We sell kits for 1/10 scale electric cars that race on dry indoor and asphalt tracks.
We need a low-profile digital RC servo to steer them, sold in the kit and as a spare.

1. Output: 0.81 N m at stall for moments, and 0.2 N m held without time limit, on 6 V.
2. Speed: 60° in 0.15 s, unloaded, on 6 V.
3. Travel: at least 40° each way from neutral on pulses of 1 to 2 ms, and 80° on a wider range of pulses. Free play at the shaft: 1.5° at most.
4. Mounting: four screws through standard rubber grommets, in 4.4 mm holes on a 50 × 10 mm pattern. Our two mounting blocks are screwed to the servo first, and stand 42 mm apart. Each has a gap for a lead, 12 mm wide, starting 10 mm below the servo's tabs. The bay is 22 mm wide and 25 mm deep below the tabs' underside.
5. Shaft: on the pattern's long centre line, 13.5 mm from the nearer pair of holes. Our horns have a 23-tooth spline, 5.95 mm over the shaft's teeth, and a 2.6 mm tapping screw. The horn's underside runs 10 mm above the tabs' underside.
6. Receiver: 6 V, pulses of 1 to 2 ms every 20 ms, and no more than 2 A at stall. Keyed three-way plug for 0.64 mm square pins at 2.54 mm pitch, supply in the middle.
7. Mass: 45 g at most, with lead.
8. Wheels jam against barriers. A blocked servo must not burn out.
9. A 30 N pull on the lead must not reach the solder joints.
10. Up to 50 °C under the body shell. Always dry.
11. Customers must be able to change the gears with a screwdriver, without soldering.
12. 20,000 a year. Our plant moulds small parts, cuts small gears, populates circuit boards and assembles by hand. Moulds for hard plastic must open without side slides, and assembly has only small presses, screwdrivers and soldering irons.

The designer's answer:

**What the numbers ask for**

The speed means 400°/s, or 67 rpm. Small 6 V brushed motors run at 15,000 to 20,000 rpm, so the reduction is near 250:1. At an assumed gear efficiency of 0.8, stall asks the motor for 0.81 / (250 × 0.8) = 4.05 mN m.

The shaft's place fixes the largest wheel. The mounting block is 9.5 mm from the shaft's axis. With 0.5 mm clearance the case ends at 9 mm, which leaves room for a wheel of 15.8 mm inside a wall eased to about 0.8 mm. The body becomes 41 × 21 mm.

The horn's height ties the gear train to the tabs, so whatever lies under the gears eats into the 25 mm below the tabs.

**Fitting motor, gears and sensor under the horn**

| Choice | Taken | Weighed | Why it loses |
|---|---|---|---|
| Motor | upright, 17 mm across, 12 long, under the gears | the same motor on its side | 17 mm high instead of 12: 27.2 mm below the tabs, against 25 |
| | | a 16 mm long can | 26.2 mm below the tabs |
| Reduction | four spur stages | three stages of about 6.3:1 | an 8-tooth last pinion of module 0.3 has a root about 2 mm across, which leaves 0.2 mm round a 1.5 mm pin |
| Slow gears | glass-filled nylon | steel | the two slow gears hold about 1.7 cm³: 13 g instead of 2.4, so the servo weighs about 51 g |
| Position sensor | potentiometer under the shaft | magnet and chip | the chip must sit close to the shaft, but the board lies 12 mm below the deck: a second board |

The motor hangs under a 1.5 mm deck, with the potentiometer beside it and the board flat beneath. The gears stand on top. The underside is 22.2 mm below the tabs.

**Four stages on three axes**

| Stage | Teeth | Module | Face, mm | Centres, mm |
|---|---|---|---|---|
| Motor to first gear | 8:50 | 0.3 | 1.0 | 8.6 |
| First to second | 9:45 | 0.35 | 1.6 | 9.3 |
| Second to third | 9:36 | 0.4 | 3.5 | 9.3 |
| Third to output | 13:26 | 0.55 | 4.4 | 11.2 |

The ratio is 6.25 × 5 × 4 × 2 = 250. The first and third gears share the centre pin; the second runs on an end pin. That pin stands on a hood over the motor pinion, and the second gear is a bell that clears the hood. The third wheel passes the output's collar by 0.22 mm.

The last mesh is the hard one. The output wheel's base radius is 6.72 mm, so its teeth carry 0.81 N m / 6.72 mm = 121 N. Per millimetre of face and module that is 121 / (4.4 × 0.55) = 50 MPa. The pinions are shifted outward and the wheels have full round roots to lower the peak. I estimate 114 MPa at the output wheel's roots and 116 at the second gear's pinion, against about 120 that moist PA6-GF30 bears briefly in bending at 50 °C. The first gear's acetal pinion is nearly as close, at an estimated 62 against 67. These are thin margins, still to be tested.

Both meshes of the third gear push the centre pin the same way, with about 170 N in all. Taken as one load midway between supports 11.9 mm apart, that is 170 × 11.9 / 4 = 506 N mm, or 1,530 MPa in a 1.5 mm pin. Only a hardened pin will do. It still bends, so the output wheel's flanks are relieved by 0.1 mm at the tips of their upper end, and the third wheel's by 0.03 mm at their lower end.

**Motor, bearings and end stops**

The motor is wound for 17,500 rpm, because 16,700 would turn 60° in 0.150 s with no slack for gear drag. The slower winding gives 5 mN m at 1.6 A; this one gives 5 × 17,500 / 16,700 = 5.2 mN m at 1.6 × (17,500 / 16,700)² = 1.76 A. Less 4% in lead and bridge, that makes 5.2 × 250 × 0.96 × 0.8 = 1.00 N m at the shaft. The controller's duty is trimmed to stall at 0.81, which spares the teeth. With the motor at 20 °C, the torque is still reached if efficiency drops to 0.65.

The output turns in a 6 × 10 mm ball bearing in the top case and on a 5 × 9 mm one inside the wheel. The lower one takes 121 × 7.65 / 9.2 = 101 N from the teeth. Setting it inside the wheel puts it close to the tooth load and costs no height.

The spline is moulded in one with the wheel. At its foot, 5.35 mm across with a 2.2 mm hole, stall gives 28 MPa in shear.

The controller stops at ±90°. If it fails to, a lug meets posts in the top case at ±97°. At a 6.25 mm arm that is 130 N, or about 22 MPa on the contact face.

**Pieces and how they are made**

At 20,000 a year all hard plastic pieces are moulded, and every undercut is turned into something that opens up or down.

| Piece | Material | Process | What it asks of the shape |
|---|---|---|---|
| Top case, middle case, bottom cover | PBT-GF30 | injection moulding, edge gate | 0.5° draft; the hood's window and the lead's notch open along the pull |
| Output, third and second gears | PA6-GF30 | three-plate mould, pin gates | all teeth in one mould half; gates clear of running faces |
| First gear | acetal | the same | the same |
| Motor pinion | brass C360 | turned, hobbed | a plain bore to hob it on |
| Lead grommet | EPDM | rubber moulding | a slot for a side core, which a rubber mould may have |
| Control board | FR4 | etched, placed, reflowed | corners notched for the case screws |
| Label | PET film | die-cut | a flat recess |

PBT holds its size in humid air, which keeps the gear centres. Nylon is tougher for the loaded teeth but swells, so the last mesh has 0.055 mm of backlash and the others 0.04.

Motor, potentiometer, bearings, pins, screws and plug are bought.

**Lining up bearings and pins across a joint**

The output and both pins are held in two case parts. A raised rim on the middle case therefore fits the top case with 0.01 mm a side. Pins press into 1.485 mm seats and slide into 1.51 mm sockets. These holes need 0.01 mm, closer than ordinary moulding gives, so the core pins are lapped after the first shots.

**Lead and wiring**

The lead leaves at the lower seam, at the shaft's end, where the mounting block has its gap. The cover squeezes a rubber grommet by 0.5 mm round the three wires. The motor's tags solder straight into the board. Three thin wires run to the potentiometer, with a spare turn so that the board can be soldered outside the case.

**Putting it together, and changing gears**

1. Press the pins into the middle case. Screw in the potentiometer, then the motor with its pinion.
2. Drop on the first gear, second gear, output gear with its bearing, and third gear.
3. Lower the top case with its bearing.
4. Turn over. Fit grommet, board and cover, and drive four 1.7 × 22 mm screws through the cover.
5. Add label and plug. Set neutral and stall duty on the bench.

For new gears the customer takes off the horn, removes the four screws, holds the cover on and lifts the top case. The gears stay in place, and come off from the third gear down. The brass pinion is pressed on the motor, which is soldered to the board, so it stays.

**Check against the brief**

- 0.81 N m at stall: met by calculation with the motor at 20 °C (1.00 available), but missed at 50 °C. The copper's resistance is then 12% higher, so a duty trimmed at 20 °C gives 0.81 / 1.12 = 0.72. The controller must raise the duty as the motor warms; tooth strength at 50 °C to be tested.
- 0.2 N m held: about 0.38 A, so 0.38² × 3.4 ohm = 0.5 W in the winding; the heating is to be tested.
- 0.15 s for 60°: 17,500 / 250 rpm gives 420°/s, or 0.143 s before drag. Gear drag may take 20°/s of that, which is 5.2 × 20 / 420 = 0.25 mN m at the motor; speed and stall current are to be tested.
- Travel: gears and stops allow 90° each way. The controller is to give 45° on pulses of 1 to 2 ms and the rest on a wider range; to be tested.
- Free play: the teeth alone give 0.6°. With play on the pins I expect 1°, or 1.3° with gears dry from the mould; to be tested.
- Mounting and bay: met; 41 × 21 mm in a space of 42 × 22 mm, 22.2 mm deep against 25. The grommet, 7.6 mm wide, fits the 12 mm gap and begins 12.6 mm below the tabs, where the gap begins at 10.
- Shaft and horn: met; the shaft is 25 − 11.5 = 13.5 mm from the nearer holes, its 23 teeth measure 5.95 mm, and a horn 10 mm above the tabs' underside clears the case by 0.4 mm.
- Receiver: met, 1.76 A at stall by calculation, against 2 A, and a keyed 2.54 mm plug with the supply in the middle; the pulse response is to be tested.
- Mass: met, 39.9 g calculated, against 45 g.
- Jamming: the controller falls back to 0.2 N m after 2 s; to be tested.
- Lead pull: about 40 N estimated; to be tested.
- 50 °C, dry: the heat rests on the tooth test and on a controller that raises the duty as the motor warms. The joints are plain and unsealed, so the servo must never get wet.
- Gear change: met for the four moulded gears, with screwdrivers only and no soldering. The motor pinion can't be changed by itself, so we also sell a complete lower half, from cover to pins, with its lead. Stall duty is set for each motor, so our bench sets this half too, with gears and a top case kept there. The customer moves the gears and top case over to it, again with screwdrivers only.
- Volume and tooling: met; no hard plastic piece needs a slide.

Two weak spots stay open. There is no clutch, so a linkage that takes blows needs a servo saver. I still have to ask whether the kit's steering has one; if not, it must get one. And the bearing and pin fits depend on lapped moulds. Whether these fits, and the rim's, hold 0.01 mm through a production run must be measured before release.

design.py (build123d, millimetres) builds the pieces and their assembly, and ends with product, the parts list, where each made piece names the folder of its shop programs. Its other words: bodies: what moves as one, the first standing still; joins: how the copies of a body hold; joints: a tree, each at 0 in the pose drawn; stops: copies that meet at the end of a range; couples: gears, screws, belts and cables; cables: drawn only; order: each copy with the way it comes from, and how far; show: about six seconds of the product at work; yearly: how many are made in a year; spec: the ratings, loads, sizes and flows of such a product; drives: what moves each axis. Part 1 of 2:

FILE: design.py
"""Low-profile digital RC servo, 0.81 N m and 0.15 s per 60 degrees at 6 V."""

from math import acos, atan2, copysign, cos, degrees, pi, radians, tan

from build123d import *


# ---- Case
LENGTH, WIDTH, HEIGHT, CORNER, EDGE = 41, 21, 31.8, 1, 0.2
DRAFT = tan(radians(0.5))
LOWER_SEAM, UPPER_SEAM, GROOVE, GROOVE_DEPTH = 6, 15.8, 0.2, 0.35
SHOULDER, CROWN_FOOT = 29.4, 30
SHOULDER_BLEND = [(29.35, 0.15, 0.1), (29.5, 0.4, 0.15)]  # height, and inset from the end and from the side
FOOT_INSET, CROWN_INSET = (2, 0.5), (2.5, 0.85)  # from the end, from the side
BEVEL_IN, BEVEL_UP = 1, 2.2
TAB_SPAN, TAB_WIDTH, TAB_Z, TAB_THICK, TAB_CORNER = 56, 17.8, 22.2, 2.6, 0.8
TAB_HOLE, TAB_PITCH = 4.4, (50, 10)  # standard-size servo mount, for rubber grommets
NOTCH_R, NOTCH_DEPTH = 3, 1.1
LABEL_X, LABEL_SIZE, LABEL_CORNER, LABEL_SINK, LABEL_THICK = 9.1, (14, 16), 0.3, 0.3, 0.2
TOP_WALL, MIDDLE_WALL, COVER_WALL, FLOOR, ROOF, BOSS_WALL = 1.15, 1.95, 1, 1, 1.3, 1.1
DECK_UNDER, DECK_TOP, RIM_TOP, RIM_WALL, LIP = 14.7, 16.2, 17.4, 1, 1
SNUG, FIT, PLAY, LEAD_IN, ROOT, RIB = 0.01, 0.05, 0.1, 0.3, 0.4, 0.9
DECK_RIB = (7, 1.5)  # reach and height
CRADLE_WIDTH, CRADLE_END, CRADLE_PLAY = 12, 7, 0.2
LEDGE_X, LEDGE_REACH, LEDGE_PLAY = (-8.5, 3.5), 2, 0.15  # ribs under the board
SCREW_PITCH, SCREW_D, SCREW_LENGTH, SCREW_THREAD, SCREW_HEAD = (35.2, 15.2), 1.7, 22, 8, (3, 0.9)
SCREW_SEAT, SCREW_CLEAR, SCREW_PILOT, BOSS_R, COLUMN_R, FOOT_R = 1, 1.9, 1.45, 1.75, 1.95, 2.8

# ---- Axes
OUTPUT_X, TRAVEL, OVERTRAVEL = -11.5, 90, 7  # the stops lie beyond the controller's travel
CENTRES = (8.6, 9.3, 9.3, 11.2)  # stage by stage from the motor to the output
CENTRE_X = OUTPUT_X + CENTRES[3]
MOTOR_X = CENTRE_X + CENTRES[0]
END_X = CENTRE_X + CENTRES[1]  # the end pin stands beyond the motor's axis, so the first gear drops straight past its post

# ---- Gear train, stage by stage from the motor to the output: 250 to 1
# Teeth, pins and thrust faces run in silicone grease with PTFE, 0.3 g in all: friction 0.08, efficiency 0.8.
# The contact ratios are 1.3, and 1.15 at least with all play taken up; near stall the teeth bend, and the next pair shares the load.
# As in any plastic-geared servo, the stall torque is for moments, and a linkage that takes blows needs a servo saver.
PRESSURE_ANGLE = 20
MODULE = (0.3, 0.35, 0.4, 0.55)
PINION_TEETH = (8, 9, 9, 13)
WHEEL_TEETH = (50, 45, 36, 26)
FACE = (1, 1.6, 3.5, 4.4)
PINION_SHIFT = (0.5, 0.25, 0.52, 0.5)
WHEEL_SHIFT = (-0.82, -0.65, 0.31, 0.49)
PINION_D = (3.23, 4.05, 4.73, 8.8)  # over the tips
WHEEL_D = (15.07, 15.8, 15.46, 15.8)
TIP_CLEARANCE = (0.25, 0.25, 0.2, 0.2)  # modules
PINION_ROUND, WHEEL_ROUND = 0.3, (0.63, 0.63, 0.4, 0.37)  # height of the round roots, in modules; the wheels' blend into their flanks
BACKLASH = (0.04, 0.04, 0.04, 0.055)  # half of it on each gear; with the play on the pins, 1 degree at the output once the nylon has swollen in room air
# Under load the shafts lean, and the pinions are stiffest at their hubs: the two slow wheels' flanks are relieved toward that end
END_RELIEF, RELIEF_SHARE = (0, 0, 0.03, 0.1), 2 / 3  # off each flank at the tip, none at the root; it runs out over this share of the face
MESH_SIDE = (0, 180, 0, 0)  # where each wheel meets its pinion, in degrees from +x

# Each gear lies on its lower thrust face and can rise by END_PLAY, which leaves 0.2 between faces that pass each other
GAP, END_PLAY = 0.3, 0.15
FACE_GAP = END_PLAY + 0.2
GEAR1_Z = DECK_TOP + GAP
GEAR2_Z = GEAR1_Z + FACE[0] + FACE_GAP
GEAR3_Z = GEAR2_Z + FACE[1] + FACE_GAP
OUTPUT_Z = GEAR3_Z - 2 * GAP  # the last wheel reaches below its pinion
WHEEL3_Z = GEAR3_Z + FACE[3] + FACE_GAP
TRAIN_TOP = WHEEL3_Z + FACE[2] + FACE_GAP
HOOD_R, HOOD_FLAT, HOOD_CEILING, HOOD_ROOF, POST_R, POST_TOP = 2.85, 0.85, 18.2, 19.3, 1.75, 22
BELL_R, BELL_WALL, BELL_HUB_R, HUB_R, DISH = 3.55, 1.05, 2.45, 3.8, (5.6, 0.9)
GATE_RING, GATE_DIMPLE = (2.8, 4.6, 2.6), (0.7, 0.15)  # gears one to three each have three gates, sunk in dimples of this radius and depth
STOP_THICK, STOP_REACH, STOP_HIGH = 3, 7.3, 3.3
STOP_POST, STOP_WALL = [(0, 5.2), (1.6, 5.2), (8, 12), (0, 12)], 1.2  # out from the lug's face, and along the lug

# The pins are pressed into the middle case, and slide into the top case; the moulds' core pins are lapped after the first shots to give these holes within 0.01
PIN_D, PIN_SEAT, PIN_BORE, PIN_LEAD_IN = 1.5, 1.485, 1.53, 0.15
CENTRE_PIN, END_PIN = 16, 11
CENTRE_PIN_Z, END_PIN_Z = DECK_UNDER, HOOD_ROOF

SPLINE_TEETH, SPLINE_D, SPLINE_DEPTH, SPLINE_CHAMFER, SPLINE_TOP = 23, 5.95, 0.3, 0.55, 35.35
HORN_Z = HEIGHT + 0.5  # the spline has its full size at the horn's mouth, and only the mould's draft above it
SHAFT_HOLE, HORN_MOUTH = 6.3, 3.4
HORN_FUNNEL, HORN_PILOT, HORN_DEPTH = 2, 2.2, 7.8
UPPER_BEARING, LOWER_BEARING = (6, 10, 2.5), (5, 9, 2.5)  # MR106 and MR95: bore, outside, width
UPPER_SEAT, JOURNAL_D, LOWER_SEAT, SPIGOT_D = 9.97, 5.99, 8.99, 5.01  # the top case lifts off with its bearing, and the gear pulls off by hand
RING_LEDGE, RING_RELIEF, COLLAR_D, PEDESTAL_D = 0.6, 0.1, 6.5, 6.2
PEDESTAL_TOP = OUTPUT_Z + LOWER_BEARING[2] - END_PLAY

# ---- Motor and potentiometer
MOTOR_D, MOTOR_LENGTH, MOTOR_BOSS, MOTOR_SHAFT, KNURL_D = 17, 12, (4, 1.2), 1, 1.1
MOTOR_SCREW, MOTOR_SCREW_Y, MOTOR_SCREW_SEAT, MOTOR_THREAD = (1.6, 3, 3.2, 1.3), 5, 15.7, 2.8  # thread, length, head across and high
MOTOR_TAG, MOTOR_TAG_Y = (1.1, 0.3, 1.3), 5.5
MOTOR_BOSS_HOLE, MOTOR_SCREW_HOLE = MOTOR_BOSS[0] + 0.03, 1.7
PINION_LENGTH, PINION_LEAD_IN = 1.7, 0.1
PINION_Z = GEAR2_Z - PINION_LENGTH
POT_BODY, POT_BUSH, POT_SHAFT, POT_FLATS, POT_REACH = (10, 10, 4.5), (4.5, 1.2), 3, 2, 11
CRUSH_R, CRUSH_PITCH, CRUSH, CRUSH_LENGTH = 0.3, 1.4, 0.04, 1.5  # ribs in the output gear's slot: how much too narrow they leave it, and over what length
POT_SCREW, POT_PILOT = (1.7, 5, 3.2, 1.4), 1.4
POT_LUG_X, POT_LUG_Y, POT_LUG = 1.2, 6.9, (3.4, 1.5)  # two lugs: their place from the shaft, width and thickness
POT_TAG, POT_TAG_X, POT_TAG_PITCH = (0.3, 1, 1.3), -1, 2.5
POT_LUG_Z = DECK_UNDER - POT_SCREW[1]

# ---- Board
BOARD_SIZE, BOARD_THICK, BOARD_NOTCH = (37, 17.4), 0.8, 2.25
BOARD_TOP = DECK_UNDER - MOTOR_LENGTH
BOARD_Z = BOARD_TOP - BOARD_THICK
LEAD_PAD_X, SENSOR_PAD_X, PAD_PITCH = -13.2, -4.4, 2
WIRE_HOLE, TAG_HOLE, SENSOR_WIRE_D = 0.8, 1.4, 0.8
PEG_X, PEG_Y, PEG_D, PEG_HOLE, PEG_LENGTH, PEG_RIB = -13.9, 7.3, 1, 1.1, 1.3, (1.4, 2.9)  # two ribs of the middle case hold it down, and their pegs clock it
LOOP_X, LOOP_Z, LOOP_R, LOOP_SHIFT = -8, 7.3, 2.4, 0.5  # the sensor wires' spare turn

# ---- Lead and plug: J-type receiver plug, three sockets at 2.54 for 0.64 square pins
WIRE_D, FAN_X = 1.45, 21
GROMMET_NECK, GROMMET_FLANGE, GROMMET_RIM, GROMMET_BOOT, GROMMET_SQUEEZE = (6, 3), 0.9, 0.8, 2.5, 0.5
GROMMET_SLOT = (4.2, 1.3)  # smaller than the three wires
LEAD_Z = LOWER_SEAM + (GROMMET_NECK[1] - GROMMET_SQUEEZE) / 2
PLUG_X, PLUG_Y, PLUG_PITCH, PLUG_PIN = 31.9, 14.1, 2.54, 0.64
PLUG_BODY, PLUG_COLLAR, PLUG_KEY = (13.9, 7.6, 2.45), (3.6, 7.75, 2.55), (1.05, 0.8)
LATCH_TIP, WINDOW_END, SOCKET, SOCKET_Z, CRIMP = 6.9, 8.8, 1.75, 1.2, (1, 3.5)

SCREWS = [(i * SCREW_PITCH[0] / 2, j * SCREW_PITCH[1] / 2) for i in (-1, 1) for j in (-1, 1)]
MOTOR_SCREWS = [(MOTOR_X, j * MOTOR_SCREW_Y) for j in (-1, 1)]
POT_SCREWS = [(OUTPUT_X + POT_LUG_X, j * POT_LUG_Y) for j in (-1, 1)]
PEGS = [(PEG_X, j * PEG_Y) for j in (-1, 1)]
OUTPUT, CENTRE, MOTOR, END = (OUTPUT_X, 0), (CENTRE_X, 0), (MOTOR_X, 0), (END_X, 0)
BASE = (Align.CENTER, Align.CENTER, Align.MIN)


def oblong(z, length, width, corner, at=(0, 0)):
    """A rounded rectangle at height z."""
    with BuildSketch(Plane((*at, z))) as plan:
        RectangleRounded(length, width, corner)
    return plan.sketch


def case_plan(z, end, side, corner=CORNER):
    """The case's outline at height z, set in from its ends and sides."""
    return oblong(z, LENGTH - 2 * end, WIDTH - 2 * side, corner)


def turned(profile, *places, mode=Mode.ADD):
    """Revolves (radius, z) points about an upright axis at each place; the profile is closed along the axis."""
    with BuildPart() as body:
        with BuildSketch(Plane.XZ):
            Polygon((0, profile[0][1]), *profile, (0, profile[-1][1]), align=None)
        revolve(axis=Axis.Z)
    add([Pos(*at) * body.part for at in places or [(0, 0)]], mode=mode)


def drafted(radius, z0, z1):
    """Profile of a boss or bore that narrows from z0 to z1."""
    return [(radius, z0), (radius - DRAFT * abs(z1 - z0), z1)]


def rooted(radius, z0, z1):
    """Profile of a drafted boss that flares at its root, z0."""
    return [(radius + ROOT, z0), *drafted(radius, z0 + copysign(ROOT, z1 - z0), z1)]


def led_in(radius, z0, z1, lead=LEAD_IN):
    """Profile of a straight seat with a chamfer at its mouth, z0."""
    return [(radius + lead, z0), (radius, z0 + (lead if z1 > z0 else -lead)), (radius, z1)]


def ring_seat(radius, z0, z1):
    """Profile of a bearing's seat, whose shoulder touches only the outer ring."""
    return [*led_in(radius, z0, z1), (radius - RING_LEDGE, z1), (radius - RING_LEDGE - RING_RELIEF, z1 + RING_RELIEF)]


def block(length, width, z0, z1, *places, corner=EDGE, inset=None, mode=Mode.ADD):
    """A rounded block or slot at each place, which narrows from z0 to z1 by the mould's draft, or by inset a side."""
    high = abs(z1 - z0)
    root = Plane((0, 0, z0), x_dir=(1, 0, 0), z_dir=(0, 0, z1 - z0))
    with BuildPart() as body:
        with BuildSketch(root):
            RectangleRounded(length, width, corner)
        extrude(amount=high)
        if inset != 0:
            draft(body.faces().sort_by(Axis.Z)[1:-1], root, degrees(atan2(inset or DRAFT * high, high)))
    add([Pos(*at) * body.part for at in places or [(0, 0)]], mode=mode)


def storey(z0, z1, set_in=0, corner=CORNER, **how):
    """A length of the case's outline, set in all round, that narrows from z0 to z1."""
    block(LENGTH - 2 * set_in, WIDTH - 2 * set_in, z0, z1, corner=corner, **how)


def corners(radius, z0, z1, **how):
    """Keeps the four corners out of a room, each rounded about its screw."""
    places = [(x + copysign(radius, x), y + copysign(radius, y)) for x, y in SCREWS]
    block(4 * radius, 4 * radius, z0, z1, *places, corner=radius, mode=Mode.SUBTRACT, **how)


def toothed(z, stage, teeth, shift, tip_d, mate_d, root_round, turn, relief=0):
    """An involute gear's outline at height z, with a tooth at turn degrees from +x; its round roots clear its mate's tips."""
    module, alpha, pitch = MODULE[stage], radians(PRESSURE_ANGLE), 360 / teeth
    base, tip = module * teeth / 2 * cos(alpha), tip_d / 2
    root = CENTRES[stage] - mate_d / 2 - TIP_CLEARANCE[stage] * module
    foot = root + root_round * module
    start = max(base, foot)
    involute = lambda angle: tan(angle) - angle
    at_base = (pi / 2 + 2 * shift * tan(alpha) - BACKLASH[stage] / 2 / module) / teeth + involute(alpha)
    eased = lambda r: relief * (r - start) / (tip - start) / r
    half = lambda r: (at_base - involute(acos(min(base / r, 1))) - eased(r)) * 180 / pi
    point = lambda r, angle: Vector(r, 0).rotate(Axis.Z, angle)
    radii = [start + (tip - start) * (k / 4) ** 1.5 for k in range(5)]
    with BuildLine() as tooth:
        for side in (-1, 1):
            Spline([point(r, side * half(r)) for r in radii])
            if start > foot:
                Line(point(foot, side * half(start)), point(start, side * half(start)))
        ThreePointArc(point(tip, -half(tip)), point(tip, 0), point(tip, half(tip)))
        ThreePointArc(point(foot, half(start)), point(root, pitch / 2), point(foot, pitch - half(start)))
    with BuildSketch(Plane.XY.offset(z)) as gear:
        make_face([edge.rotate(Axis.Z, turn + k * pitch) for k in range(teeth) for edge in tooth.edges()])
    return gear.sketch


def wheel(stage, z, relief=0):
    return toothed(z, stage, WHEEL_TEETH[stage], WHEEL_SHIFT[stage], WHEEL_D[stage], PINION_D[stage], WHEEL_ROUND[stage], MESH_SIDE[stage], relief)


def relieved_wheel(stage, z0, z1):
    """Sections of a wheel whose teeth are full at z0, the mould's parting, and relieved toward z1."""
    knee = z1 - copysign(RELIEF_SHARE * FACE[stage], z1 - z0)
    return [wheel(stage, z0), wheel(stage, knee), wheel(stage, z1, END_RELIEF[stage])]


def pinion(stage, z):
    return toothed(z, stage, PINION_TEETH[stage], PINION_SHIFT[stage], PINION_D[stage], WHEEL_D[stage], PINION_ROUND, MESH_SIDE[stage] + 180 + 180 / PINION_TEETH[stage])


def gate_places(ring):
    return [(place.position.X, place.position.Y) for place in PolarLocations(ring, 3)]


def dimples(ring, z, way):
    """Sinks a gear's gates up (1) or down (-1) into its face at z, so that their stubs touch nothing."""
    radius, depth = GATE_DIMPLE
    turned([(radius, z), (radius - depth, z + way * depth)], *gate_places(ring), mode=Mode.SUBTRACT)


def serrated(z, diameter):
    """The spline's outline at height z."""
    tip, root, pitch = diameter / 2, diameter / 2 - SPLINE_DEPTH, 360 / SPLINE_TEETH
    tooth = ((root, -0.38), (tip, -0.14), (tip, 0.14), (root, 0.38))
    with BuildSketch(Plane.XY.offset(z)) as spline:
        Polygon(*[Vector(r, 0).rotate(Axis.Z, (k + part) * pitch) for k in range(SPLINE_TEETH) for r, part in tooth], align=None)
    return spline.sketch


def make_top_case():
    ceiling, eaves = HEIGHT - ROOF, SHOULDER - ROOF
    wall_top = SHOULDER - LEAD_IN
    lean, inner = DRAFT * (wall_top - TAB_Z), TOP_WALL + DRAFT * (eaves - UPPER_SEAM)
    bearing_r, bearing_top = UPPER_SEAT / 2, TRAIN_TOP + UPPER_BEARING[2]
    with BuildPart() as stops:
        # Two cored posts, tied to roof, side wall and bearing boss; the stall torque presses the lug on one with 130 N, 22 MPa
        with BuildSketch(Plane((STOP_THICK / 2, 0, ceiling))):
            Polygon(*STOP_POST, align=None)
        extrude(amount=WHEEL3_Z - ceiling, taper=0.5)
        with BuildSketch(Plane((STOP_THICK / 2, 0, WHEEL3_Z))) as core:
            Polygon(*STOP_POST, align=None)
            offset(amount=-STOP_WALL, kind=Kind.INTERSECTION)
            fillet(core.vertices(), ROOT)
        extrude(amount=ceiling - WHEEL3_Z, taper=0.5, mode=Mode.SUBTRACT)
        add(stops.part.rotate(Axis.Z, 90 - TRAVEL - OVERTRAVEL), mode=Mode.REPLACE)
        mirror(about=Plane.XZ)

    with BuildPart() as room:
        # Gear room with screw bosses in its corners, eased round the output gear
        storey(UPPER_SEAM, eaves, TOP_WALL, 0.7)
        loft([case_plan(eaves, CROWN_INSET[0] + 0.3, inner + 0.1, 0.5), case_plan(ceiling, CROWN_INSET[0] + 1, CROWN_INSET[1] + 1, 0.5)], ruled=True)
        fillet(room.edges().group_by(Axis.Z)[-1], ROOT)
        corners(BOSS_R, ceiling, DECK_TOP)
        turned(drafted(WHEEL_D[3] / 2 + GAP, UPPER_SEAM, WHEEL3_Z), OUTPUT)
        turned([(SCREW_CLEAR / 2, DECK_TOP), *drafted(SCREW_PILOT / 2, DECK_TOP + LEAD_IN, eaves + ROOT)], *SCREWS)

        # Bearing boss, pin bosses, the rib that ties them, and the stops
        turned(rooted(bearing_r + BOSS_WALL, ceiling, TRAIN_TOP), OUTPUT, mode=Mode.SUBTRACT)
        turned(rooted(PIN_D / 2 + BOSS_WALL, ceiling, TRAIN_TOP), CENTRE, END, mode=Mode.SUBTRACT)
        block(END_X - OUTPUT_X, RIB, ceiling, TRAIN_TOP + GAP, ((OUTPUT_X + END_X) / 2, 0), mode=Mode.SUBTRACT)
        add(Pos(*OUTPUT) * stops.part, mode=Mode.SUBTRACT)

        # Pin sockets; bearing seat, relieved over the inner ring, and the shaft's hole
        for at, pin_top in ((CENTRE, CENTRE_PIN_Z + CENTRE_PIN), (END, END_PIN_Z + END_PIN)):
            turned(led_in((PIN_D + SNUG) / 2, TRAIN_TOP, pin_top + EDGE), at)
        turned([*ring_seat(bearing_r, TRAIN_TOP, bearing_top), (SHAFT_HOLE / 2, bearing_top + RING_RELIEF), (SHAFT_HOLE / 2, HEIGHT)], OUTPUT)

    with BuildPart() as tabs:
        # Mounting tabs, each with a softened upper edge, two holes and a notch
        with BuildSketch(Plane.XY.offset(TAB_Z)):
            RectangleRounded(TAB_SPAN, TAB_WIDTH, TAB_CORNER)
            with GridLocations(TAB_SPAN + 2 * (NOTCH_R - NOTCH_DEPTH), 0, 2, 1):
                Circle(NOTCH_R, mode=Mode.SUBTRACT)
        extrude(amount=TAB_THICK)
        fillet(tabs.edges().group_by(Axis.Z)[-1], EDGE)
        with Locations((0, 0, TAB_Z)), GridLocations(*TAB_PITCH, 2, 2):
            Cylinder(TAB_HOLE / 2, TAB_THICK, align=BASE, mode=Mode.SUBTRACT)

    with BuildPart() as case:
        # Walls, which blend into the sloping shoulder, and crown
        storey(TAB_Z, UPPER_SEAM)
        storey(TAB_Z, wall_top)
        loft([case_plan(wall_top, lean, lean, CORNER - lean), *[case_plan(*row) for row in SHOULDER_BLEND]])
        loft([case_plan(*SHOULDER_BLEND[-1]), case_plan(CROWN_FOOT, *FOOT_INSET), case_plan(HEIGHT, *CROWN_INSET)], ruled=True)
        fillet(case.edges().filter_by_position(Axis.Z, HEIGHT, HEIGHT), EDGE)

        # The tabs blend into the end walls
        add(tabs.part)
        tab_top = case.edges().filter_by_position(Axis.Z, TAB_Z + TAB_THICK, TAB_Z + TAB_THICK)
        fillet(tab_top.filter_by(Axis.Y).filter_by(lambda edge: edge.length > TAB_WIDTH - 1), 2 * EDGE)

        # Recess for the label
        block(LABEL_SIZE[0] + GAP, LABEL_SIZE[1] + GAP, HEIGHT, HEIGHT - LABEL_SINK, (LABEL_X, 0), corner=LABEL_CORNER, mode=Mode.SUBTRACT)
        add(room.part, mode=Mode.SUBTRACT)
    return case.part


def make_middle_case():
    wall_top, lip_end = UPPER_SEAM - GROOVE, LOWER_SEAM - LIP
    spigot, lip = TOP_WALL + SNUG, COVER_WALL + PLAY
    pocket_r, boss_end = MOTOR_D / 2 + CRADLE_PLAY, POT_LUG_Z + POT_LUG[1]
    seat_r, bush_top = SPIGOT_D / 2, DECK_UNDER + POT_BUSH[1] + PLAY
    with BuildPart() as cradle:
        # With the side walls, a curved wall and a rib make the motor's pocket
        turned(rooted(pocket_r + BOSS_WALL, DECK_UNDER, CRADLE_END), MOTOR)
        block(MOTOR_D, CRADLE_WIDTH, DECK_UNDER, CRADLE_END, CENTRE, mode=Mode.INTERSECT)
        block(MOTOR_D / 2, BOSS_WALL, DECK_UNDER, CRADLE_END, (LENGTH / 2, 0))

    with BuildPart() as room:
        # Lower room, with screw columns in its corners
        storey(lip_end, DECK_UNDER, MIDDLE_WALL, 0.8)
        fillet(room.edges().group_by(Axis.Z)[-1], ROOT)
        corners(COLUMN_R, DECK_UNDER, lip_end)
        add(cradle.part, mode=Mode.SUBTRACT)
        turned([(pocket_r + FIT, lip_end), *drafted(pocket_r, CRADLE_END, DECK_UNDER)], MOTOR)

        # The side walls are eased for the potentiometer's lugs and screw heads, all the way in
        turned(drafted(POT_LUG[0] / 2 + CRADLE_PLAY, lip_end, boss_end), *POT_SCREWS)

        # Bosses for the potentiometer's screws, and the grommet's notch
        block(2 * BOSS_R, 4 * BOSS_R, DECK_UNDER, boss_end, *[(x, y + copysign(BOSS_R, y)) for x, y in POT_SCREWS], corner=BOSS_R - 0.1, mode=Mode.SUBTRACT)
        turned([(SCREW_CLEAR / 2, boss_end), *drafted(POT_PILOT / 2, boss_end + LEAD_IN, POT_LUG_Z + POT_SCREW[1] + 0.6)], *POT_SCREWS)
        block(2 * MIDDLE_WALL + 1, GROMMET_NECK[0] + FIT, lip_end, LOWER_SEAM + GROMMET_NECK[1] - GROMMET_SQUEEZE, (-LENGTH / 2, 0))

        # Bores for the potentiometer's bush and shaft, and for the motor's boss and pinion
        turned([*led_in((POT_BUSH[0] + FIT) / 2, DECK_UNDER, bush_top), *drafted((POT_SHAFT + GAP) / 2 + FIT, bush_top, PEDESTAL_TOP)], OUTPUT)
        turned([(MOTOR_BOSS_HOLE / 2 + LEAD_IN, DECK_UNDER), *drafted(MOTOR_BOSS_HOLE / 2, DECK_UNDER + LEAD_IN, HOOD_CEILING)], MOTOR)

    with BuildPart() as hood:
        # It covers the motor's pinion, is open toward the first gear, and carries the end pin
        turned(drafted(HOOD_R, DECK_TOP, HOOD_ROOF), MOTOR)
        turned(drafted(POST_R, HOOD_ROOF, POST_TOP), END)
        block(HOOD_R, 3 * HOOD_R, POST_TOP, DECK_TOP, (MOTOR_X - HOOD_FLAT - HOOD_R / 2, 0), mode=Mode.SUBTRACT)

    with BuildPart() as pedestal:
        # Seat of the lower bearing, with three ribs
        turned([*rooted(PEDESTAL_D / 2, DECK_TOP, OUTPUT_Z), (seat_r, OUTPUT_Z), (seat_r, PEDESTAL_TOP - LEAD_IN), (seat_r - EDGE, PEDESTAL_TOP)], OUTPUT)
        block(RIB, 2 * DECK_RIB[0], DECK_TOP, DECK_TOP + DECK_RIB[1], OUTPUT)
        block(DECK_RIB[0], RIB, DECK_TOP, DECK_TOP + DECK_RIB[1], (OUTPUT_X - DECK_RIB[0] / 2, 0))

    with BuildPart() as rim:
        # The deck and its raised rim fit the top case snugly, so the two bearings and the pins' sockets line up
        lean = DRAFT * (RIM_TOP - LEAD_IN - UPPER_SEAM)
        storey(UPPER_SEAM, RIM_TOP - LEAD_IN, spigot, 0.8)
        storey(RIM_TOP - LEAD_IN, RIM_TOP, spigot + lean, 0.8 - lean, inset=EDGE)
        storey(RIM_TOP, DECK_TOP, spigot + RIM_WALL, 0.8, mode=Mode.SUBTRACT)
        corners(BOSS_R + PLAY, RIM_TOP, DECK_TOP)

    with BuildPart() as case:
        # Walls, with a fine groove at each seam
        storey(wall_top, LOWER_SEAM + GROOVE)
        storey(LOWER_SEAM + GROOVE, LOWER_SEAM, GROOVE_DEPTH, CORNER - GROOVE_DEPTH)
        storey(wall_top, UPPER_SEAM, GROOVE_DEPTH, CORNER - GROOVE_DEPTH)

        # A lip enters the bottom cover; the first gear lies on a low boss
        storey(LOWER_SEAM, lip_end + LEAD_IN, lip, 0.8, inset=0)
        storey(lip_end + LEAD_IN, lip_end, lip, 0.8, inset=LEAD_IN / 2)
        turned(drafted(PIN_D + GAP, DECK_TOP, GEAR1_Z), CENTRE)
        add([rim.part, hood.part, pedestal.part])
        add(room.part, mode=Mode.SUBTRACT)

        # Two ribs reach down to the board beside the lead's pads, and end in pegs
        block(*PEG_RIB, DECK_UNDER, BOARD_TOP, *[(x, copysign(WIDTH / 2 - lip - PLAY - PEG_RIB[1] / 2, y)) for x, y in PEGS])
        turned([(PEG_D / 2, BOARD_TOP), (PEG_D / 2, BOARD_Z), (PEG_D / 2 - EDGE, BOARD_TOP - PEG_LENGTH)], *PEGS)

        # Seats of the pins; the centre one runs through the deck and stops on the pocket's wall
        turned(led_in(PIN_SEAT / 2, POST_TOP, END_PIN_Z, PIN_LEAD_IN), END, mode=Mode.SUBTRACT)
        turned(led_in(PIN_SEAT / 2, GEAR1_Z, CENTRE_PIN_Z, PIN_LEAD_IN), CENTRE, mode=Mode.SUBTRACT)

        # Screw holes
        turned([*drafted((MOTOR_SCREW[2] + GAP) / 2, DECK_TOP, MOTOR_SCREW_SEAT), (MOTOR_SCREW_HOLE / 2, MOTOR_SCREW_SEAT), (MOTOR_SCREW_HOLE / 2, DECK_UNDER)], *MOTOR_SCREWS, mode=Mode.SUBTRACT)
        turned([(SCREW_CLEAR / 2 + FIT, lip_end), (SCREW_CLEAR / 2 - FIT, wall_top), (SCREW_CLEAR / 2, DECK_TOP)], *SCREWS, mode=Mode.SUBTRACT)
    return case.part


def make_bottom_cover():
    lean, ledge_top = DRAFT * (LOWER_SEAM - BEVEL_UP), BOARD_Z - LEDGE_PLAY
    with BuildPart() as room:
        # Screw columns; their feet and four ribs back the board, with room for the motor's length to vary
        storey(LOWER_SEAM, BEVEL_UP, COVER_WALL, 0.7)
        storey(BEVEL_UP, FLOOR, COVER_WALL + lean, 0.7 - lean, inset=0.55)
        corners(COLUMN_R, FLOOR, LOWER_SEAM - LIP)
        corners(FOOT_R, FLOOR, ledge_top)
        ledges = [(x, side * (WIDTH / 2 - COVER_WALL)) for x in LEDGE_X for side in (-1, 1)]
        block(RIB, 2 * LEDGE_REACH, FLOOR, ledge_top, *ledges, mode=Mode.SUBTRACT)

        # Two seats hold the board against the middle case's ribs, and a saddle squeezes the grommet's whole neck
        seats = [(x - PEG_RIB[0] / 2, copysign(WIDTH / 2 - COVER_WALL, y)) for x, y in PEGS]
        block(2 * PEG_RIB[0], 2 * (WIDTH / 2 - COVER_WALL - PEG_Y - PEG_HOLE / 2 - PLAY), FLOOR, BOARD_Z, *seats, mode=Mode.SUBTRACT)
        block(2 * (MIDDLE_WALL - EDGE), GROMMET_NECK[0] - 2 * PLAY, FLOOR, LOWER_SEAM, (-LENGTH / 2, 0), mode=Mode.SUBTRACT)

    with BuildPart() as cover:
        # Walls and bevel
        storey(LOWER_SEAM, BEVEL_UP)
        loft([case_plan(0, BEVEL_IN, BEVEL_IN, 0.4), case_plan(BEVEL_UP, lean, lean, CORNER - lean)], ruled=True)
        add(room.part, mode=Mode.SUBTRACT)

        # Sunk seats for the screw heads
        turned([*drafted(SCREW_HEAD[0] / 2 + 2 * FIT, 0, SCREW_SEAT), *drafted(SCREW_CLEAR / 2 + FIT, SCREW_SEAT, LOWER_SEAM - LIP)], *SCREWS, mode=Mode.SUBTRACT)
    return cover.part


def make_first_gear():
    """First wheel with the second stage's pinion"""
    height = GEAR3_Z - GEAR1_Z
    with BuildPart() as gear:
        extrude(wheel(0, 0), FACE[0])
        extrude(pinion(1, FACE[0]), height - FACE[0])
        turned(led_in(PIN_BORE / 2, 0, height, PIN_LEAD_IN), mode=Mode.SUBTRACT)
        dimples(GATE_RING[0], 0, 1)
    return gear.part


def make_second_gear():
    """Second wheel on a conical bell that clears the hood, with the third stage's pinion"""
    room_top, hub_top, height = POST_TOP - GEAR2_Z, WHEEL3_Z - FACE_GAP - GEAR2_Z, TRAIN_TOP - END_PLAY - GEAR2_Z
    over_hood = HOOD_ROOF + GAP - GEAR2_Z
    with BuildPart() as gear:
        extrude(wheel(1, 0), FACE[1])
        turned([(BELL_R + BELL_WALL, FACE[1]), (BELL_HUB_R, hub_top)])
        extrude(pinion(2, hub_top), height - hub_top)
        turned([(BELL_R, 0), (BELL_R - PLAY, over_hood), (POST_R + GAP, room_top), *led_in(PIN_BORE / 2, room_top, height, PIN_LEAD_IN)], mode=Mode.SUBTRACT)
        dimples(GATE_RING[1], 0, 1)
    return gear.part


def make_third_gear():
    """Third wheel over the last stage's pinion; it lies on the first gear's pinion"""
    under, height = WHEEL3_Z - GEAR3_Z, TRAIN_TOP - END_PLAY - GEAR3_Z
    rim = under + FACE[2]
    with BuildPart() as gear:
        extrude(pinion(3, 0), under)
        loft(relieved_wheel(2, rim, under), ruled=True)
        turned([(DISH[0], rim), (DISH[0] - GAP, rim - DISH[1])], mode=Mode.SUBTRACT)
        turned([(HUB_R, rim - DISH[1]), (HUB_R - GAP, height)])
        turned(led_in(PIN_BORE / 2, 0, height, PIN_LEAD_IN), mode=Mode.SUBTRACT)
        dimples(GATE_RING[2], height, -1)
    return gear.part


def make_output_gear():
    shaft_r, seat_top = JOURNAL_D / 2, LOWER_BEARING[2]
    rim, collar, top = WHEEL3_Z - FACE_GAP - OUTPUT_Z, TRAIN_TOP - END_PLAY - OUTPUT_Z, SPLINE_TOP - OUTPUT_Z
    journal, pot_top = TRAIN_TOP + UPPER_BEARING[2] + GAP - OUTPUT_Z, DECK_UNDER + POT_REACH - OUTPUT_Z
    slot_top, grip = pot_top + 2 * GAP, pot_top - LEAD_IN - CRUSH_LENGTH
    across = lambda z: SPLINE_D - 2 * DRAFT * (z + OUTPUT_Z - HORN_Z)
    with BuildPart() as spline:
        # Its teeth run out in a smooth nose, which leads the horn on
        loft([serrated(journal, across(journal)), serrated(top, across(top))], ruled=True)
        turned([(shaft_r, journal), (shaft_r, top - SPLINE_CHAMFER), (shaft_r - SPLINE_CHAMFER, top)], mode=Mode.INTERSECT)

    with BuildPart() as gear:
        # Wheel, collar and journal; the collar stands short, so the case screws can't clamp the bearings
        loft(relieved_wheel(3, 0, rim), ruled=True)
        turned([(COLLAR_D / 2 + EDGE, rim), *drafted(COLLAR_D / 2, rim + EDGE, collar), (shaft_r, collar), (shaft_r, journal)])

        # The stop lug rises from among the teeth that never mesh
        block(STOP_REACH, STOP_THICK, 0, rim, (-STOP_REACH / 2, 0), inset=0)
        block(STOP_REACH, STOP_THICK, rim, rim + STOP_HIGH, (-STOP_REACH / 2, 0))

        # Spline, and the hole for the horn's screw
        add(spline.part)
        turned([(HORN_MOUTH / 2, top), (HORN_MOUTH / 2 - LEAD_IN, top - LEAD_IN), *drafted(HORN_PILOT / 2, top - HORN_FUNNEL, top - HORN_DEPTH)], mode=Mode.SUBTRACT)

        # Seat of the lower bearing, and the slot that drives the potentiometer
        turned(ring_seat(LOWER_SEAT / 2, 0, seat_top), mode=Mode.SUBTRACT)
        with BuildSketch(Plane.XY.offset(seat_top)):
            Circle(POT_SHAFT / 2 + PLAY)
            Rectangle(POT_SHAFT + 1, POT_FLATS + PLAY, mode=Mode.INTERSECT)
        extrude(amount=slot_top - seat_top, mode=Mode.SUBTRACT)

        # Four short crush ribs take the play off the shaft's flats; greased, they push on with about 15 N
        ribs = [(i * CRUSH_PITCH / 2, j * ((POT_FLATS - CRUSH) / 2 + CRUSH_R)) for i in (-1, 1) for j in (-1, 1)]
        turned([(CRUSH_R / 2, grip - 1), (CRUSH_R, grip), (CRUSH_R, slot_top)], *ribs)
    return gear.part


def make_motor_pinion():
    """Pressed on the knurl of the motor's shaft"""
    with BuildPart() as gear:
        extrude(pinion(0, 0), PINION_LENGTH)
        turned(led_in(MOTOR_SHAFT / 2, 0, PINION_LENGTH, PINION_LEAD_IN), mode=Mode.SUBTRACT)
    return gear.part


def make_lead_grommet():
    """Squeezed between the middle case's notch and the cover's saddle, its neck clamps the lead against a pull of about 40 N.

    x = 0 is the outside of the wall"""
    width, height = GROMMET_NECK
    flange = (width + 2 * GROMMET_RIM, height + 2 * GROMMET_RIM, 0.8)
    wall = MIDDLE_WALL + 0.1
    with BuildPart() as grommet:
        with BuildSketch(Plane.YZ):
            RectangleRounded(width, height, 0.3)
        extrude(amount=wall)
        with BuildSketch(Plane.YZ.offset(-GROMMET_FLANGE), Plane.YZ.offset(wall)):
            RectangleRounded(*flange)
        extrude(amount=GROMMET_FLANGE)
        with BuildSketch(Plane.YZ.offset(-GROMMET_FLANGE)):
            RectangleRounded(width + 0.6, height + 0.6, 1.2)
        with BuildSketch(Plane.YZ.offset(-GROMMET_BOOT)):
            RectangleRounded(width, height, 1.2)
        loft(ruled=True)
        with BuildSketch(Plane.YZ):
            SlotOverall(*GROMMET_SLOT)
        extrude(amount=2 * GROMMET_BOOT, both=True, mode=Mode.SUBTRACT)
    return grommet.part


def make_label():
    with BuildPart() as label:
        extrude(oblong(0, *LABEL_SIZE, LABEL_CORNER), LABEL_THICK)
    return label.part


BOARD_HOLES = [
    *[(LEAD_PAD_X, k * PAD_PITCH, WIRE_HOLE) for k in (-1, 0, 1)],
    *[(SENSOR_PAD_X, k * PAD_PITCH, WIRE_HOLE) for k in (-1, 0, 1)],
    *[(MOTOR_X, k * MOTOR_TAG_Y, TAG_HOLE) for k in (-1, 1)],
    *[(*at, PEG_HOLE) for at in PEGS],
]


def board_outline():
    with BuildSketch() as outline:
        Rectangle(*BOARD_SIZE)
        with GridLocations(SCREW_PITCH[0] + 2 * BOARD_NOTCH, SCREW_PITCH[1] + 2 * BOARD_NOTCH, 2, 2):
            RectangleRounded(4 * BOARD_NOTCH, 4 * BOARD_NOTCH, BOARD_NOTCH, mode=Mode.SUBTRACT)
        with Locations(MOTOR):
            Circle(MOTOR_BOSS[0] / 2 + 0.2, mode=Mode.SUBTRACT)
    return outline.sketch


def make_control_board():
    """Controller, regulator and MOSFET bridge, flat under the motor"""
    with BuildPart() as board:
        extrude(board_outline(), BOARD_THICK)
        for x, y, d in BOARD_HOLES:
            with Locations((x, y)):
                Cylinder(d / 2, BOARD_THICK, align=BASE, mode=Mode.SUBTRACT)
    return board.part


# ---- Bought parts


def make_motor_can():
    """z = 0 is its front face; its insulating end cap lies on the board"""
    r, (boss_d, boss) = MOTOR_D / 2, MOTOR_BOSS
    with BuildPart() as can:
        turned([(boss_d / 2 - 0.2, boss), (boss_d / 2, boss - 0.2), (boss_d / 2, 0), (r - 0.5, 0), (r, -0.5), (r, -MOTOR_LENGTH), (boss_d / 2, -MOTOR_LENGTH), (boss_d / 2, -MOTOR_LENGTH - boss)])
        turned([(MOTOR_SHAFT / 2 + 0.03, boss), (MOTOR_SHAFT / 2 + 0.03, -1), (3.6, -1), (3.6, -3), (6.2, -3), (6.2, -10.6), (MOTOR_SHAFT / 2 + 0.03, -10.6), (MOTOR_SHAFT / 2 + 0.03, -MOTOR_LENGTH - 0.6)], mode=Mode.SUBTRACT)
        with GridLocations(0, 2 * MOTOR_SCREW_Y, 1, 2):
            Cylinder(MOTOR_SCREW[0] / 2, MOTOR_THREAD, align=(Align.CENTER, Align.CENTER, Align.MAX), mode=Mode.SUBTRACT)
        with Locations((0, 0, -MOTOR_LENGTH - MOTOR_TAG[2])), GridLocations(0, 2 * MOTOR_TAG_Y, 1, 2):
            Box(*MOTOR_TAG, align=BASE)
    return can.part


def make_motor_rotor():
    """Armature, commutator and shaft, whose knurl is drawn at the tips of its ridges"""
    r, end = MOTOR_SHAFT / 2, GEAR2_Z - DECK_UNDER
    with BuildPart() as rotor:
        turned([(r - 0.1, end), (KNURL_D / 2, end - 0.2), (KNURL_D / 2, end - PINION_LENGTH), (r, end - PINION_LENGTH), (r, -1.1), (1.4, -1.1), (1.4, -3.3), (5.9, -3.3), (5.9, -8.5), (1.5, -8.5), (1.5, -10.5), (r, -10.5), (r, -MOTOR_LENGTH - 0.5)])
    return rotor.part


def make_potentiometer():
    """z = 0 is the face under its bush"""
    length, width, height = POT_BODY
    with BuildPart() as pot:
        extrude(oblong(0, length, width, 1), -height)
        turned([(POT_BUSH[0] / 2, 0), (POT_BUSH[0] / 2, POT_BUSH[1])])
        with BuildSketch(Plane((POT_LUG_X, 0, POT_LUG_Z - DECK_UNDER))):
            SlotCenterToCenter(2 * POT_LUG_Y, POT_LUG[0], rotation=90)
            Rectangle(length, width - 2, mode=Mode.SUBTRACT)
            with GridLocations(0, 2 * POT_LUG_Y, 1, 2):
                Circle(SCREW_CLEAR / 2, mode=Mode.SUBTRACT)
        extrude(amount=POT_LUG[1])
        with Locations((POT_TAG_X, 0, -height - POT_TAG[2])), GridLocations(0, POT_TAG_PITCH, 1, 3):
            Box(*POT_TAG, align=BASE)
        turned([(POT_SHAFT / 2 + 0.03, POT_BUSH[1]), (POT_SHAFT / 2 + 0.03, -1), (4, -1), (4, -2.7)], mode=Mode.SUBTRACT)
    return pot.part


def make_potentiometer_shaft():
    """Wiper disc and flatted shaft"""
    r, flats = POT_SHAFT / 2, OUTPUT_Z + LOWER_BEARING[2] - DECK_UNDER
    with BuildPart() as shaft:
        turned([(3.8, -2.6), (3.8, -1.1), (r, -1.1), (r, POT_REACH - LEAD_IN), (r - LEAD_IN, POT_REACH)])
        with Locations((0, 0, flats)), GridLocations(0, POT_FLATS + 1, 1, 2):
            Box(POT_SHAFT, 1, POT_REACH, align=BASE, mode=Mode.SUBTRACT)
    return shaft.part


def make_bearing_ring(size, outer):
    bore, outside, width = size
    a, b = bore / 2, outside / 2
    land = a + 0.25 * (b - a)
    inside = [(a + 0.1, 0), (land, 0), (land, width), (a + 0.1, width), (a, width - 0.1), (a, 0.1)]
    around = [(b - 0.45, 0), (b - 0.1, 0), (b, 0.1), (b, width - 0.1), (b - 0.1, width), (b - 0.45, width), (b - 0.45, width - 0.2), (land + 0.03, width - 0.2), (land + 0.03, 0.2), (b - 0.45, 0.2)]
    with BuildPart() as ring:
        with BuildSketch(Plane.XZ):
            Polygon(*(around if outer else inside), align=None)
        revolve(axis=Axis.Z)
    return ring.part


def make_pin(length):
    """Hardened and ground, with chamfered ends"""
    r = PIN_D / 2
    with BuildPart() as pin:
        turned([(r - 0.15, 0), (r, 0.15), (r, length - 0.15), (r - 0.15, length)])
    return pin.part


def make_screw(d, length, head_d, head_high, point):
    """Pan head with a cross recess; the shank points to -z"""
    with BuildPart() as screw:
        turned([(d / 2 - 0.4 * point, -length), (d / 2, point - length), (d / 2, 0), (head_d / 2, 0), (head_d / 2, head_high)])
        fillet(screw.edges().sort_by(Axis.Z)[-1], 0.45 * head_high)
        with BuildSketch(Plane.XZ.offset(-0.2), Plane.YZ.offset(-0.2)):
            Polygon((-0.3 * head_d, head_high), (-0.2, 0.15), (0.2, 0.15), (0.3 * head_d, head_high), align=None)
        extrude(amount=0.4, mode=Mode.SUBTRACT)
    return screw.part


def make_plug_housing():
    """x = 0 is the end where the wires enter"""
    (length, width, height), (collar, collar_width, collar_height) = PLUG_BODY, PLUG_COLLAR
    roof = SOCKET_Z + SOCKET / 2
    with BuildPart() as plug:
        Box(length, width, height, align=(Align.MIN, Align.CENTER, Align.MIN))
        chamfer(plug.edges().filter_by(Axis.X).group_by(Axis.Z)[0], 0.5)
        chamfer(plug.faces().sort_by(Axis.X)[-1].edges(), 0.2)
        Box(collar, collar_width, collar_height, align=(Align.MIN, Align.CENTER, Align.MIN))
        chamfer(plug.edges().filter_by(Axis.X).filter_by_position(Axis.X, 0, collar).group_by(Axis.Z)[0], 0.25)

        # Key along the signal side
        with BuildSketch(Plane.XY.offset(height - 0.1)):
            Polygon((collar - 0.2, width / 2), (length - 0.5, width / 2), (length - 0.9, width / 2 + PLUG_KEY[0]), (collar + 0.4, width / 2 + PLUG_KEY[0]), align=None)
        extrude(amount=-PLUG_KEY[1])

        # Three contact rooms, each with a funnel for its pin
        with BuildSketch(Plane((0, 0, SOCKET_Z), x_dir=(0, 1, 0), z_dir=(1, 0, 0))):
            with GridLocations(PLUG_PITCH, 0, 3, 1):
                Rectangle(SOCKET, SOCKET)
        extrude(amount=length - 0.9, mode=Mode.SUBTRACT)
        with BuildSketch(Plane((length, 0, SOCKET_Z), x_dir=(0, 1, 0), z_dir=(-1, 0, 0))):
            with GridLocations(PLUG_PITCH, 0, 3, 1):
                Rectangle(1.2, 1.2)
        extrude(amount=1, taper=15, mode=Mode.SUBTRACT)

        # A window and four slits free the three latches
        with BuildSketch(Plane.XY.offset(roof - 0.3)):
            with Locations(((LATCH_TIP + WINDOW_END) / 2, 0)):
                Rectangle(WINDOW_END - LATCH_TIP, collar_width)
            with Locations(((collar + LATCH_TIP) / 2, 0)), GridLocations(0, PLUG_PITCH, 1, 4):
                Rectangle(LATCH_TIP - collar, PLUG_PITCH - SOCKET + 0.02)
        extrude(amount=1, mode=Mode.SUBTRACT)
        with BuildSketch(Plane.XZ):
            Polygon((LATCH_TIP - 1.5, roof), (LATCH_TIP, roof - 0.35), (LATCH_TIP, roof), align=None)
        hook = extrude(amount=0.6, both=True, mode=Mode.PRIVATE)
        with GridLocations(0, PLUG_PITCH, 1, 3):
            add(hook)
    return plug.part


def make_plug_contact():
    """Box socket with its crimp barrel, about the wire's axis"""
    box = SOCKET - FIT
    with BuildPart() as contact:
        with BuildSketch(Plane.YZ.offset(LATCH_TIP + FIT)):
            RectangleRounded(box, box, 0.3)
            Rectangle(PLUG_PIN, PLUG_PIN, mode=Mode.SUBTRACT)
        extrude(amount=PLUG_BODY[0] - 1 - LATCH_TIP)
        with BuildSketch(Plane.YZ.offset(CRIMP[0])):
            Circle(box / 2)
            Circle(WIRE_D / 2, mode=Mode.SUBTRACT)
        extrude(amount=CRIMP[1] - CRIMP[0])
        with BuildSketch(Plane.YZ.offset(CRIMP[1])):
            with Locations((0, -0.3)):
                RectangleRounded(1.1, 1, 0.3)
        extrude(amount=LATCH_TIP + FIT - CRIMP[1])
    return contact.part


def lead_wire(k, colour):
    """One wire of the lead, from its pad through the grommet and round the case to its contact."""
    turn_x, turn_r, run_y = -LENGTH / 2 - GROMMET_BOOT, PLUG_Y / 2 - k * WIRE_D, PLUG_Y - k * WIRE_D
    way = [
        ([LEAD_PAD_X, k * PAD_PITCH, BOARD_TOP], [0, 0, 1]),
        ([-LENGTH / 2 + MIDDLE_WALL + 1, k * WIRE_D, LEAD_Z], [-1, 0, 0]),
        ([turn_x, k * WIRE_D, LEAD_Z], [-1, 0, 0]),
        ([turn_x - turn_r, PLUG_Y / 2, LEAD_Z - 1], [0, 1, -0.15]),
        ([turn_x, run_y, LEAD_Z - 3], [1, 0, -0.2]),
        ([0, run_y, 1.6], [1, 0, -0.03]),
        ([FAN_X, run_y, SOCKET_Z], [1, 0, 0]),
        ([PLUG_X, PLUG_Y - k * PLUG_PITCH, SOCKET_Z], [1, 0, 0]),
        ([PLUG_X + CRIMP[1], PLUG_Y - k * PLUG_PITCH, SOCKET_Z], [1, 0, 0]),
    ]
    return {"d": WIRE_D, "finish": colour, "through": [["frame", *point] for point in way]}


def sensor_wire(k, colour):
    """From a tag of the potentiometer to its pad; a spare turn lets the board be soldered outside the case"""
    y = k * (POT_TAG_PITCH + PAD_PITCH) / 2
    way = [
        ([OUTPUT_X + POT_TAG_X, k * POT_TAG_PITCH, DECK_UNDER - POT_BODY[2] - POT_TAG[2]], [1, 0, 0]),
        ([LOOP_X, y - LOOP_SHIFT, LOOP_Z + LOOP_R], [1, 0, 0]),
        ([LOOP_X + LOOP_R, y - LOOP_SHIFT, LOOP_Z], [0, 0, -1]),
        ([LOOP_X, y, LOOP_Z - LOOP_R], [-1, 0.15, 0]),
        ([LOOP_X - LOOP_R, y + LOOP_SHIFT, LOOP_Z], [0, 0, 1]),
        ([LOOP_X, y + LOOP_SHIFT, LOOP_Z + LOOP_R], [1, 0, 0]),
        ([SENSOR_PAD_X, k * PAD_PITCH, LOOP_Z - 1], [0, 0, -1]),
        ([SENSOR_PAD_X, k * PAD_PITCH, BOARD_TOP], [0, 0, -1]),
    ]
    return {"d": SENSOR_WIRE_D, "finish": colour, "through": [["frame", *point] for point in way]}

if __name__ == "__main__":
    case_screw = make_screw(SCREW_D, SCREW_LENGTH, *SCREW_HEAD, point=1)
    motor_screw = make_screw(*MOTOR_SCREW, point=0.3)
    pot_screw = make_screw(*POT_SCREW, point=1.35)
    contact = make_plug_contact()
    assembly = Compound(children=[
        Location() * make_middle_case(),  # Middle case-1
        Location() * make_top_case(),  # Top case-1
        Location() * make_bottom_cover(),  # Bottom cover-1
        Location((LABEL_X, 0, HEIGHT - LABEL_SINK)) * make_label(),  # Label-1
        *[Location((*at, SCREW_SEAT), (180, 0, 0)) * case_screw for at in SCREWS],  # Case screw
        Location((*OUTPUT, OUTPUT_Z)) * make_output_gear(),  # Output gear-1
        Location((*CENTRE, GEAR3_Z)) * make_third_gear(),  # Third gear-1
        Location((*END, GEAR2_Z)) * make_second_gear(),  # Second gear-1
        Location((*CENTRE, GEAR1_Z)) * make_first_gear(),  # First gear-1
        Location((*MOTOR, PINION_Z)) * make_motor_pinion(),  # Motor pinion-1
        Location((*CENTRE, CENTRE_PIN_Z)) * make_pin(CENTRE_PIN),  # Centre pin-1
        Location((*END, END_PIN_Z)) * make_pin(END_PIN),  # End pin-1
        Location((*OUTPUT, TRAIN_TOP)) * make_bearing_ring(UPPER_BEARING, outer=True),  # Upper bearing outer ring-1
        Location((*OUTPUT, TRAIN_TOP)) * make_bearing_ring(UPPER_BEARING, outer=False),  # Upper bearing inner ring-1
        Location((*OUTPUT, OUTPUT_Z)) * make_bearing_ring(LOWER_BEARING, outer=True),  # Lower bearing outer ring-1
        Location((*OUTPUT, OUTPUT_Z)) * make_bearing_ring(LOWER_BEARING, outer=False),  # Lower bearing inner ring-1
        Location((*MOTOR, DECK_UNDER)) * make_motor_can(),  # Motor can-1
        Location((*MOTOR, DECK_UNDER)) * make_motor_rotor(),  # Motor rotor-1
        *[Location((*at, MOTOR_SCREW_SEAT)) * motor_screw for at in MOTOR_SCREWS],  # Motor screw
        Location((*OUTPUT, DECK_UNDER)) * make_potentiometer(),  # Potentiometer-1
        Location((*OUTPUT, DECK_UNDER)) * make_potentiometer_shaft(),  # Potentiometer shaft-1
        *[Location((*at, POT_LUG_Z), (180, 0, 0)) * pot_screw for at in POT_SCREWS],  # Potentiometer screw
        Location((0, 0, BOARD_Z)) * make_control_board(),  # Control board-1
        Location((-LENGTH / 2, 0, LEAD_Z)) * make_lead_grommet(),  # Lead grommet-1
        Location((PLUG_X, PLUG_Y, 0)) * make_plug_housing(),  # Plug housing-1
        *[Location((PLUG_X, PLUG_Y + k * PLUG_PITCH, SOCKET_Z)) * contact for k in (-1, 0, 1)],  # Plug contact
    ])

UP, DOWN = [0, 0, 1], [0, 0, -1]
MOTOR_NAME = "brushed DC motor 17 x 12, iron core, knurled shaft, 6 V, 17500 rpm, stall 5.2 mNm 1.76 A"
POT_NAME = "rotary potentiometer 5 kohm, linear carbon track"
PLUG_NAME = "J-type receiver plug, 3-way 2.54 mm, 6 V 3 A"
UPPER_NAME, LOWER_NAME = "ball bearing MR106 6x10x2.5", "ball bearing MR95 5x9x2.5"

product = {
    "name": "Low-profile digital RC servo",
    "yearly": 20000,
    "pieces": {
        "Top case": {"folder": "top_case", "material": "PBT-GF30", "finish": "black plastic"},
        "Middle case": {"folder": "middle_case", "material": "PBT-GF30", "finish": "black plastic"},
        "Bottom cover": {"folder": "bottom_cover", "material": "PBT-GF30", "finish": "black plastic"},
        "Output gear": {"folder": "output_gear", "material": "PA6-GF30", "finish": "black plastic"},
        "Third gear": {"folder": "third_gear", "material": "PA6-GF30", "finish": "black plastic"},
        "Second gear": {"folder": "second_gear", "material": "PA6-GF30", "finish": "#e9e4d4 plastic"},
        "First gear": {"folder": "first_gear", "material": "acetal (POM)", "finish": "white plastic"},
        "Motor pinion": {"folder": "motor_pinion", "material": "brass C360", "finish": "brass"},
        "Lead grommet": {"folder": "lead_grommet", "material": "rubber EPDM", "finish": "black rubber"},
        "Label": {"folder": "label", "material": "PET", "finish": "#eb9655 plastic"},
        "Control board": {"folder": "control_board", "material": "FR4", "finish": "green plastic"},
        "Motor can": {"bought": MOTOR_NAME, "material": "steel", "finish": "zinc steel", "grams": 9.5,
                      "threads": [{"male": False, "d": MOTOR_SCREW[0], "pitch": 0.35, "from": [0, j * MOTOR_SCREW_Y, 0], "to": [0, j * MOTOR_SCREW_Y, -MOTOR_THREAD]} for j in (-1, 1)]},
        "Motor rotor": {"bought": MOTOR_NAME, "material": "steel", "finish": "copper", "grams": 3.8},
        "Potentiometer": {"bought": POT_NAME, "material": "PBT-GF30", "finish": "black plastic", "grams": 1},
        "Potentiometer shaft": {"bought": POT_NAME, "material": "PBT-GF30", "finish": "black plastic", "grams": 0.25},
        "Upper bearing outer ring": {"bought": UPPER_NAME, "material": "bearing steel 100Cr6", "finish": "steel", "grams": 0.45},
        "Upper bearing inner ring": {"bought": UPPER_NAME, "material": "bearing steel 100Cr6", "finish": "steel", "grams": 0.15},
        "Lower bearing outer ring": {"bought": LOWER_NAME, "material": "bearing steel 100Cr6", "finish": "steel", "grams": 0.42},
        "Lower bearing inner ring": {"bought": LOWER_NAME, "material": "bearing steel 100Cr6", "finish": "steel", "grams": 0.14},
        "Centre pin": {"bought": "hardened ground straight pin 1.5x16, 60 HRC", "material": "bearing steel 100Cr6", "finish": "steel", "grams": 0.22},
        "End pin": {"bought": "hardened ground straight pin 1.5x11, 60 HRC", "material": "bearing steel 100Cr6", "finish": "steel", "grams": 0.15},
        "Case screw": {"bought": "tapping screw 1.7x22, JCIS No. 0 pan head, cross recess", "material": "steel", "finish": "zinc steel", "grams": 0.4,
                       "threads": [{"male": True, "d": SCREW_D, "pitch": -0.5, "from": [0, 0, SCREW_THREAD - SCREW_LENGTH], "to": [0, 0, -SCREW_LENGTH]}]},
        "Motor screw": {"bought": "ISO7045 M1.6x3"},  # bought with a threadlocking patch
        "Potentiometer screw": {"bought": "TAPPING 1.7x5"},
        "Plug housing": {"bought": PLUG_NAME, "material": "PA6", "finish": "black plastic", "grams": 0.25},
        "Plug contact": {"bought": PLUG_NAME, "material": "phosphor bronze", "finish": "gold", "grams": 0.07},
    },
    "bodies": {
        "frame": ["Middle case-1"],
        "output": ["Output gear-1", "Upper bearing inner ring-1", "Lower bearing outer ring-1", "Potentiometer shaft-1"],
        "third gear": ["Third gear-1"],
        "second gear": ["Second gear-1"],
        "first gear": ["First gear-1"],
        "rotor": ["Motor rotor-1", "Motor pinion-1"],
    },
    "joins": [
        ["Motor pinion-1", "Motor rotor-1", "press"],
        ["Potentiometer shaft-1", "Output gear-1", "press"],
        ["Centre pin-1", "Middle case-1", "press"],
        ["End pin-1", "Middle case-1", "press"],
        # The journal slides in the upper bearing, and the lower bearing is a thumb's push; shoulders keep both in
        ["Upper bearing outer ring-1", "Top case-1", "press"],
        ["Lower bearing outer ring-1", "Output gear-1", "press"],
        ["Lower bearing inner ring-1", "Middle case-1", "press"],
        ["Motor can-1", "Control board-1", "solder"],
        ["Label-1", "Top case-1", "glue"],
    ],
    "joints": [
        {"name": "output", "type": "hinge", "on": "frame", "moves": "output", "at": [*OUTPUT, TRAIN_TOP], "axis": UP, "range": [-TRAVEL, TRAVEL]},
        {"name": "third gear", "type": "hinge", "on": "frame", "moves": "third gear", "at": [*CENTRE, WHEEL3_Z], "axis": UP},
        {"name": "second gear", "type": "hinge", "on": "frame", "moves": "second gear", "at": [*END, WHEEL3_Z], "axis": UP},
        {"name": "first gear", "type": "hinge", "on": "frame", "moves": "first gear", "at": [*CENTRE, GEAR2_Z], "axis": UP},
        {"name": "rotor", "type": "hinge", "on": "frame", "moves": "rotor", "at": [*MOTOR, DECK_UNDER], "axis": UP},
    ],
    "stops": [{"joint": "output", "at": end, "between": ["Output gear-1", "Top case-1"]} for end in (-TRAVEL - OVERTRAVEL, TRAVEL + OVERTRAVEL)],
    "couples": [
        {"follows": "third gear", "drive": "output", "ratio": -WHEEL_TEETH[3] / PINION_TEETH[3], "between": ["Third gear-1", "Output gear-1"]},
        {"follows": "second gear", "drive": "third gear", "ratio": -WHEEL_TEETH[2] / PINION_TEETH[2], "between": ["Second gear-1", "Third gear-1"]},
        {"follows": "first gear", "drive": "second gear", "ratio": -WHEEL_TEETH[1] / PINION_TEETH[1], "between": ["First gear-1", "Second gear-1"]},
        {"follows": "rotor", "drive": "first gear", "ratio": -WHEEL_TEETH[0] / PINION_TEETH[0], "between": ["Motor pinion-1", "First gear-1"]},
    ],
    # Peak: 5.2 mN m x 250 x 0.96 (lead and bridge) = 1.25 N m before friction, so 0.81 is reached down to an efficiency of 0.65.
    # The controller's duty at standstill is trimmed on the test bench to stall at 0.81, which spares the teeth.
    # Rated: 0.2 N m takes 0.38 A and 0.5 W, about 15 K in the winding. When the output is blocked for 2 s, the controller falls back to that.
    # Speed: 17500 rpm / 250 = 420 degrees a second before gear drag; 60 degrees in 0.15 s needs 400.
    "drives": [{"joint": "output", "by": ["Motor can-1", "Motor rotor-1"], "rated": 0.2, "peak": 0.81, "speed": 420, "brake": False}],
    # 6 V rail, 1.76 A at most: from the receiver by the red and black wires to J1; it feeds the bridge Q1 to Q4 and the regulator U2.
    # 3.3 V rail, 10 mA: from U2 to the controller U1 and the potentiometer.
    # Motor: its two tags are soldered in M1, across the bridge. Potentiometer: three wires to J2, the wiper to U1's converter.
    # Command: the white wire, 1 to 2 ms pulses, to J1 and through R1 to U1. It has no brake and no stop button.
    "cables": [
        lead_wire(1, "black plastic"), lead_wire(0, "#d8261c plastic"), lead_wire(-1, "white plastic"),
        sensor_wire(1, "#d8261c plastic"), sensor_wire(0, "yellow plastic"), sensor_wire(-1, "green plastic"),
    ],
